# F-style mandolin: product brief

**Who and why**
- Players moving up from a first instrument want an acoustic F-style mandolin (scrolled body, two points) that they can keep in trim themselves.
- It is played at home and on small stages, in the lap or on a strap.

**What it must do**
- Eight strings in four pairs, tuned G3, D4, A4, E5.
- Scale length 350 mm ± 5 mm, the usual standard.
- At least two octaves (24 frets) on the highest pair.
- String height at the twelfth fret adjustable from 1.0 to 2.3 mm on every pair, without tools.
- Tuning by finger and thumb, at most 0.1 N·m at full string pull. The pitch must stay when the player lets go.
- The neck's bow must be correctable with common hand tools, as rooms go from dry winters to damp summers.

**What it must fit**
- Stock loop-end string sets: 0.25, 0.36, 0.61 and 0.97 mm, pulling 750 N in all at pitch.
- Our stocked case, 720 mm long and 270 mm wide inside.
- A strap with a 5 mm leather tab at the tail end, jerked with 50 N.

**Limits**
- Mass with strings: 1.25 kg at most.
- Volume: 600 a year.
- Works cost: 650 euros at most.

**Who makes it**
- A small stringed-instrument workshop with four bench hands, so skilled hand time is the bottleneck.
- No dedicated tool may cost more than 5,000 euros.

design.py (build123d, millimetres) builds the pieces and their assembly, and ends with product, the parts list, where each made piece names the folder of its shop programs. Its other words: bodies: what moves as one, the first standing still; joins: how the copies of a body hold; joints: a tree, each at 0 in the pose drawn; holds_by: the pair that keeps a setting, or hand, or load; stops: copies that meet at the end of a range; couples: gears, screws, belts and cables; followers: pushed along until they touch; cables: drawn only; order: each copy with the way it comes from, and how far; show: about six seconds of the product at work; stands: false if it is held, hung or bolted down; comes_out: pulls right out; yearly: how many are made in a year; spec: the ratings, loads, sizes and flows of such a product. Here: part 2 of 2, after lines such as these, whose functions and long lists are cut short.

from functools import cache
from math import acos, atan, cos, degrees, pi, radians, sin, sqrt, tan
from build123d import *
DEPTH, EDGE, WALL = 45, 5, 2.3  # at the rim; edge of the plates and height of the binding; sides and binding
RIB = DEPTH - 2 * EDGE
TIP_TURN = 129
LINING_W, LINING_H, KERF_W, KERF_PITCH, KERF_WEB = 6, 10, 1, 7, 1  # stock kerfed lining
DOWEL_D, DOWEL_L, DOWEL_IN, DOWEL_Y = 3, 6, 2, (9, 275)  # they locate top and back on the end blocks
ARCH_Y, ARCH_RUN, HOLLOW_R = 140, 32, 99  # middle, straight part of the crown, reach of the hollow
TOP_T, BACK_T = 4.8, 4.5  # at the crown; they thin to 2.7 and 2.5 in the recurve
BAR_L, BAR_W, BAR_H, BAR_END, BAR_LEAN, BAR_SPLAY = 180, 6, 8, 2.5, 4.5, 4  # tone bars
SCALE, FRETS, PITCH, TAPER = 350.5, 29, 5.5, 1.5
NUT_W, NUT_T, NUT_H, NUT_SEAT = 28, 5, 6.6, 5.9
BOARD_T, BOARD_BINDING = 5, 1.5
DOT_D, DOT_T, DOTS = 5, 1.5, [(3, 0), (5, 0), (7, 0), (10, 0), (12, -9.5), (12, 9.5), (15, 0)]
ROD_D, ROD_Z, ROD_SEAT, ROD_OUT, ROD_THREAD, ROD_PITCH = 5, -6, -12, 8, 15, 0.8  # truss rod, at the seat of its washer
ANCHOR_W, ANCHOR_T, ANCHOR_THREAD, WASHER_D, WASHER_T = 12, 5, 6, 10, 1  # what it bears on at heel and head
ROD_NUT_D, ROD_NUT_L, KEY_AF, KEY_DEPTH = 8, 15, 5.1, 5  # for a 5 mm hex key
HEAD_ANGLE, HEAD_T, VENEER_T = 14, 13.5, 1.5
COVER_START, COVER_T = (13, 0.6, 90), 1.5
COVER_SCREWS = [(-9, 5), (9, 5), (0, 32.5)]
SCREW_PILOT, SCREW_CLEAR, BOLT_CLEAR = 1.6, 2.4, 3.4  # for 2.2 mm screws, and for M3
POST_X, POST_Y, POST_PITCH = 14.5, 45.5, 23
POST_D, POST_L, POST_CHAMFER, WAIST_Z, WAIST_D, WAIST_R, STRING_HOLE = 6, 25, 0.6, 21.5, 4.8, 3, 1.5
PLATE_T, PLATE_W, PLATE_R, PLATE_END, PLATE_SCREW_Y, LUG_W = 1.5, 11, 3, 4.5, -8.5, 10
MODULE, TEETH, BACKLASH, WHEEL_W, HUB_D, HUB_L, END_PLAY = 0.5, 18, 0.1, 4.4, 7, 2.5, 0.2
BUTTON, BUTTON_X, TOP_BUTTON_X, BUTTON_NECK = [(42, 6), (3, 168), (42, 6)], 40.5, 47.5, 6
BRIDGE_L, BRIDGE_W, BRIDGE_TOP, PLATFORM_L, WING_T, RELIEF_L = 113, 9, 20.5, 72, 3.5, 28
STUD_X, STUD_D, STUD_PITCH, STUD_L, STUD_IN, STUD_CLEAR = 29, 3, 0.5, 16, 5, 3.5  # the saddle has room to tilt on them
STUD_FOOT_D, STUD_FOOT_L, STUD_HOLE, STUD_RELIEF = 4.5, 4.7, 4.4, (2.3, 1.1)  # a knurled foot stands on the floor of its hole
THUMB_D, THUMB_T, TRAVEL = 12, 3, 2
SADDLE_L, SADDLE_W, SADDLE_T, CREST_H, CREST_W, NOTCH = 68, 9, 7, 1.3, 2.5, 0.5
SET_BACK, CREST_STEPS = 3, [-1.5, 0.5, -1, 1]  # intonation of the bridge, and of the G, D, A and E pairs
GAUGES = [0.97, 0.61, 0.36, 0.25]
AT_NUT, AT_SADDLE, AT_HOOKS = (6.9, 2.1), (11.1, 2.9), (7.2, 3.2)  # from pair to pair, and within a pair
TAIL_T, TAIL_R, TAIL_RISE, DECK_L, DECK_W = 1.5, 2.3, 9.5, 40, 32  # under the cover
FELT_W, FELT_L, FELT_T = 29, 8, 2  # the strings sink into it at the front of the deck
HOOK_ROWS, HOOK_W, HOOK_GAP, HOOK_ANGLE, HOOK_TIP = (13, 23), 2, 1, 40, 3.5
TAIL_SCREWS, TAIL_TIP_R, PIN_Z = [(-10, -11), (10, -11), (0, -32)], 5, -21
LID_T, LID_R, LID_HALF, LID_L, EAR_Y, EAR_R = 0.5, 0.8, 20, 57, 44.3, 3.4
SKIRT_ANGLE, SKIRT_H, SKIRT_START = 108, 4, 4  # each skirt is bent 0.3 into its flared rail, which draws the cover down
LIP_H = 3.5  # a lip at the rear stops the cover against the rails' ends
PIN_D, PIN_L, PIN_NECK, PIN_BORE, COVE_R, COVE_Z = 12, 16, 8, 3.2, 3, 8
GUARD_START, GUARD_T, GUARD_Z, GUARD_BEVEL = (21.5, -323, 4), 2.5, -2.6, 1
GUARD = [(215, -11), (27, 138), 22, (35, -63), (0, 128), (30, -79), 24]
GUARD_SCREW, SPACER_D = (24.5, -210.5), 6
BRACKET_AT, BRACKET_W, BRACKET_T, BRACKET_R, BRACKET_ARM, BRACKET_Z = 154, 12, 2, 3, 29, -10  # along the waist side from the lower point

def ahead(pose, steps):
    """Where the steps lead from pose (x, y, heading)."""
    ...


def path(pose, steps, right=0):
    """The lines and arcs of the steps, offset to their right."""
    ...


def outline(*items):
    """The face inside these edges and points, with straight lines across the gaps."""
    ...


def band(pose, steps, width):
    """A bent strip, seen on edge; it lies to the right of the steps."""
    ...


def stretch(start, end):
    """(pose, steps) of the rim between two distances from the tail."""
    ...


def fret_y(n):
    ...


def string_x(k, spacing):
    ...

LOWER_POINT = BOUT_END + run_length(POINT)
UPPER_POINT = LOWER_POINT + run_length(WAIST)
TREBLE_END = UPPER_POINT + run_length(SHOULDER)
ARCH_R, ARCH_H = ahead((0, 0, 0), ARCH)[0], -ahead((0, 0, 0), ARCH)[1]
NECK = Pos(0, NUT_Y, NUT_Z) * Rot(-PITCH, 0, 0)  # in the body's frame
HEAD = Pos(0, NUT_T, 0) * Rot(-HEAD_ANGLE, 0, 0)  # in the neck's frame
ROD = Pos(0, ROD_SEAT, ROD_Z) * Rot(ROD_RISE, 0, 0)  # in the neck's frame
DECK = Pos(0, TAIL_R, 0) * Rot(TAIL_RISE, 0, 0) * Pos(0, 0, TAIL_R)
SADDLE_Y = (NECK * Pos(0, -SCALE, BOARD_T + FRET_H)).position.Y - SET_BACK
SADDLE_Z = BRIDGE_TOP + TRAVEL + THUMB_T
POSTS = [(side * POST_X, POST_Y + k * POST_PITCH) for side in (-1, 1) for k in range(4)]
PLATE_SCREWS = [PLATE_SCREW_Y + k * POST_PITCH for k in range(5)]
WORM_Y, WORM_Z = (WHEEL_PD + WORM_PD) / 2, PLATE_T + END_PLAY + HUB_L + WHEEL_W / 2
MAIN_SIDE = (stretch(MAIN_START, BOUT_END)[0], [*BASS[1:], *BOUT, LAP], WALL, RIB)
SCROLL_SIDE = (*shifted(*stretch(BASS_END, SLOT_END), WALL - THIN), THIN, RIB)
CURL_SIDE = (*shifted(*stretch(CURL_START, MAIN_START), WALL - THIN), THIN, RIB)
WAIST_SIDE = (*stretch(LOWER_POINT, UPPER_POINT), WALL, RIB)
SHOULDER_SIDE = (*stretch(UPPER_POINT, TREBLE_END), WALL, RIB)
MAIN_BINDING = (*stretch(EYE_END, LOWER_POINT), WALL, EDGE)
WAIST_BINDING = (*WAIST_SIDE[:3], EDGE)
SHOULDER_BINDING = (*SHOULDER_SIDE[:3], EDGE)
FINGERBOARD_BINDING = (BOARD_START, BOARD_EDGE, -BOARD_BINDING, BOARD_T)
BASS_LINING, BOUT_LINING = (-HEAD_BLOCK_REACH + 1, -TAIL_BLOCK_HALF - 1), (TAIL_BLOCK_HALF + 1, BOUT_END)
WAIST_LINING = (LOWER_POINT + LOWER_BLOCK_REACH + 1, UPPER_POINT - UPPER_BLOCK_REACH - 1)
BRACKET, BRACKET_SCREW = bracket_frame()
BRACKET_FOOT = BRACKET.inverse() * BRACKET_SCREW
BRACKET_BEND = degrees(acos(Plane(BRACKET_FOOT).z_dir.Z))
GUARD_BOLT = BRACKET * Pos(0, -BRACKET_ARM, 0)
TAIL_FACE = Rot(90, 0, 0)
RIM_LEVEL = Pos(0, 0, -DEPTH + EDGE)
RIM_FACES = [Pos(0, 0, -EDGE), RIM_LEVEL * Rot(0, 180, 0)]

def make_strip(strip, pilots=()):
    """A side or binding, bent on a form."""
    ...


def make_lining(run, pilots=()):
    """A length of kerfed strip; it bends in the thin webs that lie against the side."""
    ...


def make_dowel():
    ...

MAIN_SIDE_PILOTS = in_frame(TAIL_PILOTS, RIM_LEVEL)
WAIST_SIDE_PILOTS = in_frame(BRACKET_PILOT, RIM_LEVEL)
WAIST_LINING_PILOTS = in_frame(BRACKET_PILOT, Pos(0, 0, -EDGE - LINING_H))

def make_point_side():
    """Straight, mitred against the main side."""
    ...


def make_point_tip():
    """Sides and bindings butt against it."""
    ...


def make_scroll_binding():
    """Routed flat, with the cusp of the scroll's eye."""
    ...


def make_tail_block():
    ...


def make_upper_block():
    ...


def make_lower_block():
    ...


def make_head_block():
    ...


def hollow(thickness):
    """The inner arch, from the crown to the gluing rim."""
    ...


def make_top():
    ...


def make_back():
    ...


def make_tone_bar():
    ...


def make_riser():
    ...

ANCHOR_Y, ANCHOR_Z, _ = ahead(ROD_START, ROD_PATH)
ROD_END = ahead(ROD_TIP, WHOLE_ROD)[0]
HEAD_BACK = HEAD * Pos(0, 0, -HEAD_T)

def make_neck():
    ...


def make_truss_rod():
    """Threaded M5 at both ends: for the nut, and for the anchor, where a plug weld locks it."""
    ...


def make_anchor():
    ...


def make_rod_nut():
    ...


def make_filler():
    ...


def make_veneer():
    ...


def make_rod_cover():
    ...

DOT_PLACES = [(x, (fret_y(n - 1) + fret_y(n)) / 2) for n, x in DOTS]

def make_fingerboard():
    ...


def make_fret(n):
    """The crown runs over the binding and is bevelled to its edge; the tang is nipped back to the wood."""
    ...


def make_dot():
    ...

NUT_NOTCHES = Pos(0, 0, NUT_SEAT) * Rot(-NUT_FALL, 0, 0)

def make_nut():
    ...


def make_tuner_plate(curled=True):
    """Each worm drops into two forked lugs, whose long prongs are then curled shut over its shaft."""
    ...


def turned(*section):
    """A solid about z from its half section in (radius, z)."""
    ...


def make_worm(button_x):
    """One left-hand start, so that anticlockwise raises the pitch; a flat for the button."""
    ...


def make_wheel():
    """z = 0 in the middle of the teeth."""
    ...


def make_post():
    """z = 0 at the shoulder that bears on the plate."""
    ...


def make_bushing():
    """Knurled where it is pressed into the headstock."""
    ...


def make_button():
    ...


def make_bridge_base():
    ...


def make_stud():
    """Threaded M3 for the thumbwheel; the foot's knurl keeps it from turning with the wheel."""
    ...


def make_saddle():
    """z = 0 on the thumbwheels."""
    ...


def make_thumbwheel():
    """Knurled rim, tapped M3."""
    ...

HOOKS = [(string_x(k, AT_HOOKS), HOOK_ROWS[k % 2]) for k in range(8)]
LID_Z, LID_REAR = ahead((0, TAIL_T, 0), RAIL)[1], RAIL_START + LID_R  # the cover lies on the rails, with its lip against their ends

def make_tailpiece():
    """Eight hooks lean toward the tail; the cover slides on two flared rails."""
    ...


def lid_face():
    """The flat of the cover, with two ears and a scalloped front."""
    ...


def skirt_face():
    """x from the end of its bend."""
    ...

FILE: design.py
def make_tail_cover():
    """Its skirts spring over the tailpiece's rails."""
    bend = ((LID_HALF, 0, 0), [(LID_R, -SKIRT_ANGLE)])
    x, z, _ = ahead(*bend)
    with BuildPart() as cover:
        extrude(Plane.XZ.offset(-SKIRT_START) * band(*bend, -LID_T), amount=DECK_L - SKIRT_START, dir=(0, 1, 0))
        extrude(Pos(x, 0, z) * Rot(0, SKIRT_ANGLE, 0) * skirt_face(), amount=LID_T)
        mirror(about=Plane.YZ)
        extrude(lid_face(), amount=LID_T, dir=(0, 0, 1))
        extrude(Plane.YZ * band((LID_REAR, 0, 180), [(LID_R, 90), LIP_H], LID_T), amount=LID_HALF, both=True)
    return cover.part


def make_felt():
    with BuildPart() as felt:
        Box(FELT_W, FELT_L, FELT_T, align=(Align.CENTER, Align.CENTER, Align.MIN))
    return felt.part

PIN_SECTION = [(PIN_D / 2, 0), (PIN_D / 2, PIN_L - 1.5), (PIN_NECK / 2, PIN_L)]


def make_end_pin():
    with BuildPart() as pin:
        add(turned((0, 0), *PIN_SECTION, (0, PIN_L)))
        with Locations((0, 0, COVE_Z)):
            Torus(PIN_NECK / 2 + COVE_R, COVE_R, mode=Mode.SUBTRACT)
        with Locations((0, 0, PIN_L)):
            CounterSinkHole(PIN_BORE / 2, 3, counter_sink_angle=90)
    return pin.part


def guard_face():
    return outline(*path(GUARD_START, GUARD))


GUARD_HOLES = [(GUARD_SCREW, SCREW_CLEAR), (tuple((NECK.inverse() * GUARD_BOLT).position)[:2], BOLT_CLEAR)]


def make_pickguard():
    with BuildPart() as guard:
        extrude(guard_face(), amount=GUARD_T)
        chamfer(guard.edges().group_by(Axis.Z)[-1], GUARD_BEVEL)
        for place, d in GUARD_HOLES:
            with Locations(place):
                Hole(d / 2)
    return guard.part


SPACER_L = (NECK * Pos(*GUARD_SCREW, GUARD_Z)).position.Z / cos(radians(PITCH))


def make_spacer():
    """Stands between the top and the pickguard; its foot is cut to the neck's pitch."""
    with BuildPart() as spacer:
        Cylinder(SPACER_D / 2, 2 * SPACER_L, align=(Align.CENTER, Align.CENTER, Align.MAX))
        Hole(SCREW_CLEAR / 2)
        split(bisect_by=Plane(Pos(0, 0, -SPACER_L) * Rot(PITCH, 0, 0)), keep=Keep.TOP)
    return spacer.part


BRACKET_SETBACK = BRACKET_T * tan(radians(BRACKET_BEND / 2))
BRACKET_CORNER = BRACKET_T / tan(radians(BRACKET_BEND))
BRACKET_FLAT = BRACKET_ARM + BRACKET_CORNER - BRACKET_SETBACK  # from the bolt's hole to the bend
BRACKET_LEG = BRACKET_FOOT.position.length - BRACKET_T / sin(radians(BRACKET_BEND)) - BRACKET_SETBACK


def make_bracket():
    end = BRACKET_W / 2
    steps = [end + BRACKET_FLAT, (BRACKET_T, -BRACKET_BEND), BRACKET_LEG + end]
    with BuildPart() as bracket:
        extrude(Plane.YZ * band((-BRACKET_ARM - end, -BRACKET_T, 0), steps, -BRACKET_T), amount=BRACKET_W / 2, both=True)
        fillet(bracket.edges().filter_by(lambda e: abs(e.length - BRACKET_T) < 1e-3 and e.center().length > BRACKET_W), BRACKET_R)
        with Locations((0, -BRACKET_ARM)):
            Hole(BOLT_CLEAR / 2, 2 * BRACKET_T)
        with Locations(BRACKET_FOOT):
            Hole(SCREW_CLEAR / 2, 2 * BRACKET_T)
    return bracket.part


# ---------------------------------------------------------------- bought

def make_pan_screw(d, length, head_d, head_h, point=0):
    """A machine screw, or with a point a tapping screw; cross recess."""
    tip = [(0.1 * d, -length), (d / 2, point - length)] if point else [(d / 2, -length)]
    with BuildPart() as screw:
        add(turned((0, -length), *tip, (d / 2, 0), (head_d / 2, 0), (head_d / 2, head_h / 2), (head_d * 0.3, head_h), (0, head_h)))
        with Locations((0, 0, head_h)):
            for turn in (0, 90):
                Box(head_d / 2, d / 4, head_h, rotation=(0, 0, turn), mode=Mode.SUBTRACT)
    return screw.part


def make_wood_screw(d, length):
    with BuildPart() as screw:
        add(turned((0, -length), (0.1, -length), (d / 2, 1.2 * d - length), (d / 2, -d / 2), (d, 0), (0, 0)))
    return screw.part


def make_washer():
    with BuildPart() as washer:
        Cylinder(WASHER_D / 2, WASHER_T, align=(Align.CENTER, Align.CENTER, Align.MIN))
        Hole(5.3 / 2)
    return washer.part


def make_lock_nut():
    """M3, with a nylon insert."""
    with BuildPart() as nut:
        with BuildSketch():
            RegularPolygon(5.5 / 2, 6, major_radius=False)
        extrude(amount=2.4)
        add(turned((0, 2.4), (2.6, 2.4), (2.2, 4), (0, 4)))
        Hole(3 / 2)
    return nut.part


# ---------------------------------------------------------------- assembly

ON_BODY = Pos(0, 0, TAIL_T + PIN_L) * Rot(90, 0, 0)
ON_RIM, ON_NECK, ON_DECK = ON_BODY * RIM_LEVEL, ON_BODY * NECK, ON_BODY * DECK
ON_HEAD, ON_BRIDGE = ON_NECK * HEAD, ON_BODY * Pos(0, SADDLE_Y, 0)
ON_TAIL = ON_BODY * TAIL_FACE * Pos(0, 0, TAIL_T)
ON_ROD = ON_NECK * ROD * Rot(-90, 0, 0)
EDGES = [ON_BODY * Pos(0, 0, z) for z in (-EDGE, -DEPTH)]
LININGS = [ON_RIM * Pos(0, 0, z) for z in (RIB - LINING_H, 0)]
TUNERS = [ON_NECK * HEAD_BACK * Pos(x, y) * Rot(0, 180, 0) for x, y in POSTS]
WORMS = [t * Plane((0, WORM_Y, WORM_Z), x_dir=(0, -1, 0), z_dir=(-x, 0, 0)).location for t, (x, _) in zip(TUNERS, POSTS)]
REACHES = [BUTTON_X] * 3 + [TOP_BUTTON_X]


def tip_place(distance):
    x, y, heading = stretch(distance, TREBLE_END)[0]
    return ON_BODY * Pos(x, y, -DEPTH) * Rot(0, 0, heading - TIP_TURN)


def bar_place(side):
    radius = hollow(TOP_T).radius
    lean = Pos(0, ARCH_Y, ARCH_H - TOP_T - radius) * Rot(0, side * BAR_LEAN, 0) * Pos(0, 0, radius)
    return ON_BODY * lean * Rot(0, 0, side * BAR_SPLAY) * Plane.YZ.location


def fret_place(n):
    return ON_NECK * Pos(0, fret_y(n), BOARD_T)


def copies(piece, places):
    return [place * piece for place in places]


if __name__ == "__main__":
    small_screw = make_pan_screw(2.2, 9.5, 4.2, 1.8, 1.8)
    assembly = Compound(children=[
        ON_RIM * make_head_block(),  # Head block-1
        ON_RIM * make_tail_block(),  # Tail block-1
        ON_RIM * make_upper_block(),  # Upper block-1
        ON_RIM * make_lower_block(),  # Lower block-1
        ON_RIM * make_strip(MAIN_SIDE, MAIN_SIDE_PILOTS),  # Main side-1
        ON_RIM * make_strip(SCROLL_SIDE),  # Scroll side-1
        ON_RIM * make_strip(CURL_SIDE),  # Curl side-1
        ON_RIM * make_strip(WAIST_SIDE, WAIST_SIDE_PILOTS),  # Waist side-1
        ON_RIM * make_strip(SHOULDER_SIDE),  # Shoulder side-1
        ON_RIM * make_point_side(),  # Point side-1

        *copies(make_point_tip(), map(tip_place, (LOWER_POINT, UPPER_POINT))),  # Point tip
        *copies(make_lining(BASS_LINING), LININGS),  # Bass lining
        *copies(make_lining(BOUT_LINING), LININGS),  # Bout lining
        *copies(make_lining(WAIST_LINING, WAIST_LINING_PILOTS), LININGS),  # Waist lining
        *copies(make_dowel(), [ON_BODY * face * Pos(0, y, DOWEL_IN) for face in RIM_FACES for y in DOWEL_Y]),  # Dowel
        ON_BODY * make_top(),  # Top-1
        *copies(make_tone_bar(), map(bar_place, (-1, 1))),  # Tone bar
        ON_BODY * Pos(0, 0, -DEPTH) * make_back(),  # Back-1
        *copies(make_strip(MAIN_BINDING), EDGES),  # Main binding
        *copies(make_strip(WAIST_BINDING), EDGES),  # Waist binding
        *copies(make_strip(SHOULDER_BINDING), EDGES),  # Shoulder binding
        *copies(make_scroll_binding(), EDGES),  # Scroll binding
        ON_BODY * make_riser(),  # Riser-1
        ON_NECK * make_neck(),  # Neck-1
        ON_NECK * make_truss_rod(),  # Truss rod-1
        ON_NECK * Pos(0, ANCHOR_Y, ANCHOR_Z) * Rot(90, 0, 0) * make_anchor(),  # Rod anchor-1
        ON_ROD * make_washer(),  # Rod washer-1
        ON_ROD * Pos(0, 0, WASHER_T) * make_rod_nut(),  # Rod nut-1
        ON_NECK * Plane.YZ.location * make_filler(),  # Filler strip-1
        ON_HEAD * make_veneer(),  # Head veneer-1
        ON_HEAD * Pos(0, 0, VENEER_T) * make_rod_cover(),  # Rod cover-1
        *copies(small_screw, [ON_HEAD * Pos(x, y, VENEER_T + COVER_T) for x, y in COVER_SCREWS]),  # Cover screw
        ON_NECK * make_fingerboard(),  # Fingerboard-1
        ON_NECK * make_strip(FINGERBOARD_BINDING),  # Fingerboard binding-1
        *copies(make_dot(), [ON_NECK * Pos(x, y, BOARD_T - DOT_T / 2) for x, y in DOT_PLACES]),  # Dot
        fret_place(1) * make_fret(1),  # Fret 1-1
        fret_place(2) * make_fret(2),  # Fret 2-1
        fret_place(3) * make_fret(3),  # Fret 3-1
        fret_place(4) * make_fret(4),  # Fret 4-1
        fret_place(5) * make_fret(5),  # Fret 5-1
        fret_place(6) * make_fret(6),  # Fret 6-1
        fret_place(7) * make_fret(7),  # Fret 7-1
        fret_place(8) * make_fret(8),  # Fret 8-1
        fret_place(9) * make_fret(9),  # Fret 9-1
        fret_place(10) * make_fret(10),  # Fret 10-1
        fret_place(11) * make_fret(11),  # Fret 11-1
        fret_place(12) * make_fret(12),  # Fret 12-1
        fret_place(13) * make_fret(13),  # Fret 13-1
        fret_place(14) * make_fret(14),  # Fret 14-1
        fret_place(15) * make_fret(15),  # Fret 15-1
        fret_place(16) * make_fret(16),  # Fret 16-1
        fret_place(17) * make_fret(17),  # Fret 17-1
        fret_place(18) * make_fret(18),  # Fret 18-1
        fret_place(19) * make_fret(19),  # Fret 19-1
        fret_place(20) * make_fret(20),  # Fret 20-1
        fret_place(21) * make_fret(21),  # Fret 21-1
        fret_place(22) * make_fret(22),  # Fret 22-1
        fret_place(23) * make_fret(23),  # Fret 23-1
        fret_place(24) * make_fret(24),  # Fret 24-1
        fret_place(25) * make_fret(25),  # Fret 25-1
        fret_place(26) * make_fret(26),  # Fret 26-1
        fret_place(27) * make_fret(27),  # Fret 27-1
        fret_place(28) * make_fret(28),  # Fret 28-1
        fret_place(29) * make_fret(29),  # Fret 29-1
        ON_NECK * make_nut(),  # String nut-1
        *copies(make_tuner_plate(), TUNERS[::4]),  # Tuner plate
        *copies(small_screw, [t * Pos(0, y, PLATE_T) for t in TUNERS[::4] for y in PLATE_SCREWS]),  # Plate screw
        *copies(make_worm(BUTTON_X), WORMS[0:3] + WORMS[4:7]),  # Worm
        *copies(make_worm(TOP_BUTTON_X), WORMS[3::4]),  # Long worm
        *copies(make_button(), [w * Plane((0, 0, x - POST_X), x_dir=(0, 0, 1), z_dir=(0, 1, 0)).location for w, x in zip(WORMS, 2 * REACHES)]),  # Button
        *copies(make_wheel(), [t * Pos(0, 0, WORM_Z) * Rot(0, 0, 90) for t in TUNERS]),  # Worm wheel
        *copies(make_post(), [t * Rot(0, 180, 0) for t in TUNERS]),  # Post
        *copies(make_pan_screw(2.5, 6, 5, 2.1), [t * Pos(0, 0, WORM_Z + WHEEL_W / 2) for t in TUNERS]),  # Wheel screw
        *copies(make_bushing(), [ON_HEAD * Pos(x, y, VENEER_T) for x, y in POSTS]),  # Bushing
        ON_BRIDGE * make_bridge_base(),  # Bridge base-1
        *copies(make_stud(), [ON_BRIDGE * Pos(x, 0, BRIDGE_TOP - STUD_IN) for x in (-STUD_X, STUD_X)]),  # Bridge post
        *copies(make_thumbwheel(), [ON_BRIDGE * Pos(x, 0, SADDLE_Z - THUMB_T) for x in (-STUD_X, STUD_X)]),  # Thumbwheel
        ON_BRIDGE * Pos(0, 0, SADDLE_Z) * make_saddle(),  # Saddle-1
        ON_DECK * make_tailpiece(),  # Tailpiece-1
        ON_DECK * Pos(0, DECK_L - FELT_L / 2, TAIL_T) * make_felt(),  # Felt-1
        ON_DECK * Pos(0, 0, LID_Z) * make_tail_cover(),  # Tailpiece cover-1
        *copies(make_pan_screw(2.9, 13, 5.6, 2.4, 2.3), [ON_TAIL * Pos(x, z) for x, z in TAIL_SCREWS]),  # Tail screw
        ON_TAIL * Pos(0, PIN_Z) * make_end_pin(),  # End pin-1
        ON_TAIL * Pos(0, PIN_Z, PIN_L) * make_wood_screw(3, 30),  # End pin screw-1
        ON_NECK * Pos(0, 0, GUARD_Z) * make_pickguard(),  # Pickguard-1
        ON_NECK * Pos(*GUARD_SCREW, GUARD_Z) * make_spacer(),  # Spacer-1
        ON_NECK * Pos(*GUARD_SCREW, GUARD_Z + GUARD_T) * make_pan_screw(2.2, 19, 4.2, 1.8, 1.8),  # Guard screw-1
        ON_BODY * BRACKET * make_bracket(),  # Bracket-1
        ON_BODY * BRACKET_SCREW * Pos(0, 0, BRACKET_T) * small_screw,  # Bracket screw-1
        ON_BODY * GUARD_BOLT * Pos(0, 0, GUARD_T) * make_pan_screw(3, 10, 5.6, 2.4),  # Guard bolt-1
        ON_BODY * GUARD_BOLT * Pos(0, 0, -BRACKET_T) * Rot(180, 0, 0) * make_lock_nut(),  # Guard nut-1
    ])


def at(place, *point):
    return [round(v, 3) for v in (place * Pos(*point or (0, 0, 0))).position]


def way(place, *direction):
    return [round(b - a, 4) for a, b in zip(place.position, (place * Pos(*direction)).position)]


def made(name, material, finish, **more):
    return {name: {"folder": name.lower().replace(" ", "_"), "material": material, "finish": finish, **more}}


def named(name, *numbers):
    return [f"{name}-{n}" for n in numbers]


def put(names, place, direction, travel, **more):
    return {"put": [n if n[0] == "@" or n[-1].isdigit() else f"{n}-1" for n in names], "from": way(place, *direction), "travel": travel, **more}


def string(k):
    d, (hook_x, hook_y), n = GAUGES[k // 2], HOOKS[k], k if k < 4 else 11 - k
    (x, y), z = POSTS[n], WAIST_Z - HEAD_T
    side, coil = x / POST_X, WAIST_D / 2 + 0.8 * d
    crest = [ON_BRIDGE * Pos(string_x(k, AT_SADDLE), CREST_STEPS[k // 2] + e * CREST_W / 2, SADDLE_Z + SADDLE_T + CREST_H - NOTCH + d / 2) for e in (-1, 1)]
    nut = [ON_NECK * NUT_NOTCHES * Pos(string_x(k, AT_NUT), e, d / 2) for e in (0, NUT_T)]
    hook, post = ON_DECK * Pos(hook_x, hook_y - HOOK_TIP, TAIL_T + d / 2), ON_HEAD * Pos(x - side * coil, y, z - d)
    through = []
    for bodies, a, b in ((("frame", "saddle"), hook, crest[0]), (("saddle", "frame"), crest[1], nut[0]), (("frame", "frame"), nut[1], post)):
        through += [[body, at(end), way(Pos(), *(b.position - a.position).normalized())] for body, end in zip(bodies, (a, b))]
    for quarter in (1, 2, 3):
        c, s = cos(quarter * pi / 2), sin(quarter * pi / 2)
        through.append(["frame", at(ON_HEAD, x - side * coil * c, y + coil * s, z - d + quarter * d / 4), way(ON_HEAD, side * s, c, 0)])
    through += [[f"post {n + 1}", at(ON_HEAD, x + e * side * WAIST_D / 2, y, z), way(ON_HEAD, side, 0, 0)] for e in (-1, 1)]
    return {"d": d, "finish": "copper" if k < 4 else "steel", "through": through}  # G and D are bronze-wound steel


EIGHT = range(1, 9)
THUMB_TURN, THUMB_OFF = 360 / STUD_PITCH, STUD_L - STUD_IN - TRAVEL + 0.5  # degrees a millimetre; the rise that takes a wheel off its post
PULL, BRIDGE_LOAD = 750, 240  # of the eight strings at pitch, in newtons
FRET_COPIES = [f"Fret {n}-1" for n in range(1, FRETS + 1)]
WORM_COPIES = [*named("Worm", 1, 2, 3), "Long worm-1", *named("Worm", 4, 5, 6), "Long worm-2"]
BLOCKS = ["Head block-1", "Tail block-1", "Upper block-1", "Lower block-1"]
SIDES = ["Main side-1", "Scroll side-1", "Curl side-1", "Waist side-1", "Shoulder side-1", "Point side-1"]
LINING_NAMES = ["Bass lining", "Bout lining", "Waist lining"]
BINDING_NAMES = ["Scroll binding", "Main binding", "Waist binding", "Shoulder binding"]
GLUED = {
    "Main side-1": ["Head block-1", "Tail block-1", "Lower block-1", *named("Bass lining", 1, 2), *named("Bout lining", 1, 2), *named("Main binding", 1, 2)],
    "Waist side-1": ["Lower block-1", "Upper block-1", *named("Waist lining", 1, 2), *named("Point tip", 1, 2), *named("Waist binding", 1, 2)],
    "Shoulder side-1": ["Upper block-1", "Head block-1", "Point tip-2", *named("Shoulder binding", 1, 2)],
    "Scroll side-1": ["Head block-1", *named("Scroll binding", 1, 2)],
    "Curl side-1": ["Head block-1", *named("Main binding", 1, 2)],
    "Head block-1": named("Dowel", 2, 4), "Tail block-1": named("Dowel", 1, 3),
    "Point side-1": ["Lower block-1", "Point tip-1", *named("Main binding", 1, 2)],
    "Top-1": [*BLOCKS, *[f"{n}-1" for n in LINING_NAMES + BINDING_NAMES], *named("Tone bar", 1, 2), "Riser-1"],
    "Back-1": [*BLOCKS, *[f"{n}-2" for n in LINING_NAMES + BINDING_NAMES], "Neck-1"],
    "Neck-1": ["Head block-1", "Filler strip-1", "Head veneer-1", "Fingerboard-1", "Fingerboard binding-1", "String nut-1"],
    "Fingerboard-1": ["Riser-1", "Fingerboard binding-1", *named("Dot", *range(1, len(DOTS) + 1))],
    "Tailpiece-1": ["Felt-1"],
}
FRONT, REAR, WHITE, BLACK = (0, 0, 1), (0, 0, -1), "#f4f1e8 plastic", "#0c0c0e plastic"


def tuner_strip(n):
    """Worms into their lugs, which are curled shut; wheels greased and slid into mesh; then posts and screws."""
    place, four = TUNERS[4 * n], range(4 * n + 1, 4 * n + 5)
    return [{"group": f"tuners {n + 1}", "steps": [
        {"put": [f"Tuner plate-{n + 1}"]},
        put(WORM_COPIES[4 * n:4 * n + 4], place, FRONT, 20),
        {"put": named("Worm wheel", *four), "path": [way(place, 0, -3, 0), way(place, 0, 0, 20)]},
        put(named("Post", *four), place, REAR, 15), put(named("Wheel screw", *four), place, FRONT, 15),
        put(named("Button", *four), WORMS[4 * n], FRONT, 15)]},
        put([f"@tuners {n + 1}"], place, FRONT, 35), put(named("Plate screw", *range(5 * n + 1, 5 * n + 6)), place, FRONT, 20)]


product = {
    "name": "F-style mandolin",
    "yearly": 600,
    "pieces": {
        **made("Top", "spruce", "#dfb260 spruce"), **made("Tone bar", "spruce", "spruce"),
        **{k: v for n in ("Back", "Main side", "Scroll side", "Curl side", "Waist side", "Shoulder side", "Point side", "Neck", "Riser", "Filler strip")
           for k, v in made(n, "maple", "#d6ae72 maple").items()},
        **{k: v for n in ("Head block", "Tail block", "Upper block", "Lower block") for k, v in made(n, "mahogany", "mahogany").items()},
        **{n: {"bought": "kerfed lining, sold by the metre", "material": "mahogany", "finish": "mahogany"} for n in LINING_NAMES},
        **made("Dowel", "beech", "beech"), **made("Felt", "felt", "black felt"),
        **{k: v for n in (*BINDING_NAMES, "Point tip", "Fingerboard binding", "String nut") for k, v in made(n, "ABS", WHITE).items()},
        **{k: v for n in FRET_COPIES for k, v in made(n.split("-")[0], "nickel silver", "nickel silver").items()},
        **{k: v for n in ("Rod cover", "Pickguard", "Spacer") for k, v in made(n, "ABS", BLACK).items()},
        **{k: v for n in ("Post", "Bushing", "Worm wheel") for k, v in made(n, "brass C360", "brass").items()},
        **made("Thumbwheel", "brass C360", "brass", threads=[{"male": False, "d": STUD_D, "pitch": STUD_PITCH, "from": [0, 0, 0], "to": [0, 0, THUMB_T]}]),
        **{k: v for n in ("Worm", "Long worm") for k, v in made(n, "free-cutting steel 11SMnPb30", "brass").items()},
        **made("Head veneer", "maple", "#0c0808 paint"), **made("Fingerboard", "rosewood", "rosewood"),
        **made("Bridge base", "rosewood", "#241a14 rosewood"), **made("Saddle", "rosewood", "#241a14 rosewood"),
        **made("Bridge post", "free-cutting steel 11SMnPb30", "nickel",
               threads=[{"male": True, "d": STUD_D, "pitch": STUD_PITCH, "from": [0, 0, STUD_L], "to": [0, 0, STUD_FOOT_L + STUD_RELIEF[1]]}]),
        **made("Dot", "acrylic", "#ece6dc plastic"), **made("Button", "acrylic", "#ddd6ca plastic"),
        **made("Truss rod", "structural steel S355", "zinc steel",
               threads=[{"male": True, "d": ROD_D, "pitch": ROD_PITCH, "from": at(ROD, 0, ROD_OUT, 0), "to": at(ROD, 0, ROD_OUT - ROD_THREAD, 0)},
                        {"male": True, "d": ROD_D, "pitch": ROD_PITCH, "from": [0, ROD_END, ANCHOR_Z], "to": [0, ROD_END + ANCHOR_THREAD, ANCHOR_Z]}]),
        **made("Rod anchor", "mild steel S235", "zinc steel", threads=[{"male": False, "d": ROD_D, "pitch": ROD_PITCH, "from": [0, 0, 0], "to": [0, 0, ANCHOR_T]}]),
        **made("Rod nut", "brass C360", "brass", threads=[{"male": False, "d": ROD_D, "pitch": ROD_PITCH, "from": [0, 0, 0], "to": [0, 0, ROD_NUT_L - KEY_DEPTH]}]),
        **made("End pin", "brass C360", "chrome"),
        **made("Tuner plate", "steel DC01", "nickel", set=True), **made("Bracket", "steel DC01", "blackened steel"),
        **made("Tailpiece", "structural steel S355", "nickel"), **made("Tailpiece cover", "structural steel S355", "#18181a chrome", flexible=True),
        **{n: {"bought": kind} for n, kind in {
            "Rod washer": "ISO7089 M5", "Cover screw": "TAPPING 2.2x9.5", "Plate screw": "TAPPING 2.2x9.5", "Bracket screw": "TAPPING 2.2x9.5",
            "Wheel screw": "ISO7045 M2.5x6", "Tail screw": "TAPPING 2.9x13", "End pin screw": "WOOD 3x30",
            "Guard screw": "TAPPING 2.2x19", "Guard bolt": "ISO7045 M3x10", "Guard nut": "ISO10511 M3"}.items()},
    },
    "bodies": {
        "frame": ["Top-1"], "saddle": ["Saddle-1"], "bass thumbwheel": ["Thumbwheel-1"], "treble thumbwheel": ["Thumbwheel-2"], "rod nut": ["Rod nut-1"],
        "cover": ["Tailpiece cover-1"],
        **{f"key {n}": [WORM_COPIES[n - 1], f"Button-{n}"] for n in EIGHT},
        **{f"post {n}": [f"Post-{n}", f"Worm wheel-{n}", f"Wheel screw-{n}"] for n in EIGHT},
    },
    "joins": [
        *[[a, b, "glue"] for a, others in GLUED.items() for b in others],
        *[[fret, "Fingerboard-1", "press"] for fret in FRET_COPIES],
        *[[f"Bushing-{n}", "Neck-1", "press"] for n in EIGHT],
        *[[post, "Bridge base-1", "press"] for post in named("Bridge post", 1, 2)],
        *[[f"Button-{n}", WORM_COPIES[n - 1], "glue"] for n in EIGHT],
        ["Rod anchor-1", "Truss rod-1", "weld"],  # the thread carries the pull; a TIG plug weld, dressed flush, keeps it from turning
    ],
    "joints": [
        *[{"name": f"key {n}", "type": "hinge", "on": "frame", "moves": f"key {n}", "at": at(w), "axis": way(w, *FRONT)} for n, w in zip(EIGHT, WORMS)],
        *[{"name": f"post {n}", "type": "hinge", "on": "frame", "moves": f"post {n}", "at": at(t), "axis": way(t, *FRONT)} for n, t in zip(EIGHT, TUNERS)],
        {"name": "rod nut", "type": "screw", "on": "frame", "moves": "rod nut", "at": at(ON_ROD), "axis": way(ON_ROD, *FRONT),
         "pitch": ROD_PITCH, "range": [0, ROD_OUT * 360 / ROD_PITCH], "comes_out": True},
        {"name": "cover", "type": "slide", "on": "frame", "moves": "cover", "at": at(ON_DECK), "axis": way(ON_DECK, 0, -1, 0),
         "range": [0, LID_L], "comes_out": True, "holds_by": ["Tailpiece cover-1", "Tailpiece-1"]},
        # The saddle also tilts on its posts when one wheel is turned alone, and the whole bridge can be slid under the strings
        {"name": "saddle", "type": "slide", "on": "frame", "moves": "saddle", "at": at(ON_BRIDGE, 0, 0, SADDLE_Z), "axis": way(ON_BRIDGE, *FRONT),
         "range": [-TRAVEL, THUMB_OFF], "comes_out": True},  # set within TRAVEL either way; beyond, it is taken off
        *[{"name": name, "type": "screw", "on": "frame", "moves": name, "at": at(ON_BRIDGE, x, 0, SADDLE_Z), "axis": way(ON_BRIDGE, *FRONT),
           "pitch": STUD_PITCH, "range": [-TRAVEL * THUMB_TURN, THUMB_OFF * THUMB_TURN], "comes_out": True}
          for name, x in (("bass thumbwheel", -STUD_X), ("treble thumbwheel", STUD_X))],
    ],
    "stops": [{"joint": "rod nut", "at": 0, "between": ["Rod nut-1", "Rod washer-1"]}, {"joint": "cover", "at": 0, "between": ["Tailpiece cover-1", "Tailpiece-1"]},
              *[{"joint": name, "at": -TRAVEL * THUMB_TURN, "between": [f"Thumbwheel-{n}", "Bridge base-1"]} for n, name in ((1, "bass thumbwheel"), (2, "treble thumbwheel"))]],

    "couples": [{"follows": f"post {n}", "drive": f"key {n}", "ratio": (-1 if n <= 4 else 1) / TEETH, "between": [f"Worm wheel-{n}", WORM_COPIES[n - 1]]} for n in EIGHT],
    "followers": [{"joint": "saddle", "between": ["Saddle-1", "Thumbwheel-1", "Thumbwheel-2"], "toward": -1}],
    "cables": [string(k) for k in range(8)],
    # The wood comes to the bench only sealed: the bound body and the neck are scraped flush and lacquered as one, by hand, before the hardware goes on
    "order": [
        {"put": ["Main side-1"]}, put(BLOCKS, ON_BODY, FRONT, 50), *[put([side], ON_BODY, FRONT, 50) for side in SIDES[1:]],
        put(named("Point tip", 1, 2), ON_BODY, FRONT, 50),
        put(LINING_NAMES, ON_BODY, FRONT, 20), put([f"{n}-2" for n in LINING_NAMES], ON_BODY, REAR, 20),
        put(named("Dowel", 1, 2), ON_BODY, FRONT, 15), put(named("Dowel", 3, 4), ON_BODY, REAR, 15),
        {"group": "soundboard", "steps": [{"put": ["Top-1"]}, put(named("Tone bar", 1, 2), ON_BODY, REAR, 30)]}, put(["@soundboard"], ON_BODY, FRONT, 30),
        {"group": "neck", "steps": [
            {"put": ["Neck-1"]},
            {"group": "rod", "steps": [{"put": ["Truss rod-1"]}, put(["Rod anchor"], ON_NECK, (0, -1, 0), 10), put(["Rod washer"], ON_ROD, FRONT, 20), put(["Rod nut"], ON_ROD, FRONT, 20)]},
            put(["@rod"], ON_NECK, FRONT, 35), put(["Filler strip"], ON_NECK * ROD, FRONT, 20), put(["Head veneer"], ON_HEAD, FRONT, 15)]},
        put(["@neck"], ON_BODY, FRONT, 70), put(["Back"], ON_BODY, REAR, 30),
        *[put([f"{name}-{n}"], ON_BODY, side, 25) for n, side in ((1, FRONT), (2, REAR)) for name in BINDING_NAMES],
        put(["Riser"], ON_BODY, FRONT, 25),
        {"group": "fingerboard", "steps": [{"put": ["Fingerboard-1"]}, put(["Fingerboard binding"], ON_NECK, FRONT, 15),
                                           put(named("Dot", *range(1, len(DOTS) + 1)), ON_NECK, FRONT, 10), put(FRET_COPIES, ON_NECK, FRONT, 10)]},
        put(["@fingerboard"], ON_NECK, FRONT, 25), put(["String nut"], ON_NECK, FRONT, 15),
        put(named("Bushing", *EIGHT), ON_HEAD, FRONT, 20), *tuner_strip(0), *tuner_strip(1),
        put(["Rod cover"], ON_HEAD, FRONT, 15), put(named("Cover screw", 1, 2, 3), ON_HEAD, FRONT, 20),
        put(["Tailpiece"], ON_TAIL, FRONT, 55), put(named("Tail screw", 1, 2, 3), ON_TAIL, FRONT, 25), put(["Felt"], ON_DECK, FRONT, 15),
        put(["End pin"], ON_TAIL, FRONT, 15), put(["End pin screw"], ON_TAIL, FRONT, 40),
        {"group": "bridge", "steps": [{"put": ["Bridge base-1"]}, put(named("Bridge post", 1, 2), ON_BRIDGE, FRONT, 15),
                                      put(named("Thumbwheel", 1, 2), ON_BRIDGE, FRONT, 15), put(["Saddle"], ON_BRIDGE, FRONT, 15)]},
        put(["@bridge"], ON_BODY, FRONT, 30), put(["Spacer"], ON_NECK, FRONT, 20),
        {"group": "guard", "steps": [{"put": ["Pickguard-1"]}, put(["Bracket"], ON_NECK, REAR, 20), put(["Guard bolt"], ON_NECK, FRONT, 15), put(["Guard nut"], ON_NECK, REAR, 15)]},
        put(["@guard"], ON_BODY * BRACKET_SCREW, FRONT, 90), put(["Guard screw"], ON_NECK, FRONT, 30), put(["Bracket screw"], ON_BODY * BRACKET_SCREW, FRONT, 20),
        # The strings go on before the cover
        put(["Tailpiece cover"], ON_DECK, (0, -1, 0), 65),
    ],
    "show": [
        {"move": {f"key {n}": 720 for n in EIGHT if n <= 4}, "seconds": 1.8}, {"move": {f"key {n}": 720 for n in EIGHT if n > 4}, "seconds": 1.8},
        {"move": {"bass thumbwheel": TRAVEL * THUMB_TURN, "treble thumbwheel": TRAVEL * THUMB_TURN}, "seconds": 1.2},
        {"move": {"bass thumbwheel": 0, "treble thumbwheel": 0}, "seconds": 1.5},
    ],
    "stands": False,
    "spec": {
        "size": [255, None, 698], "grams": 1100,
        "work": [{"drive": "key 1", "by": "finger", "out": "post 1", "travel": 360 / TEETH, "newtons": PULL / 8 * POST_D / 2}],
        "loads": [{"on": "Saddle-1", "newtons": BRIDGE_LOAD, "way": way(ON_BODY, *REAR)},
                  {"on": "Tailpiece-1", "newtons": PULL, "way": way(ON_DECK, 0, 1, 0), "at": at(ON_DECK, 0, HOOK_ROWS[0], TAIL_T)},
                  {"on": "Post-1", "newtons": PULL / 8, "way": way(ON_HEAD, 0, -1, 0), "at": at(TUNERS[0], 0, 0, -WAIST_Z)}],
    },
}
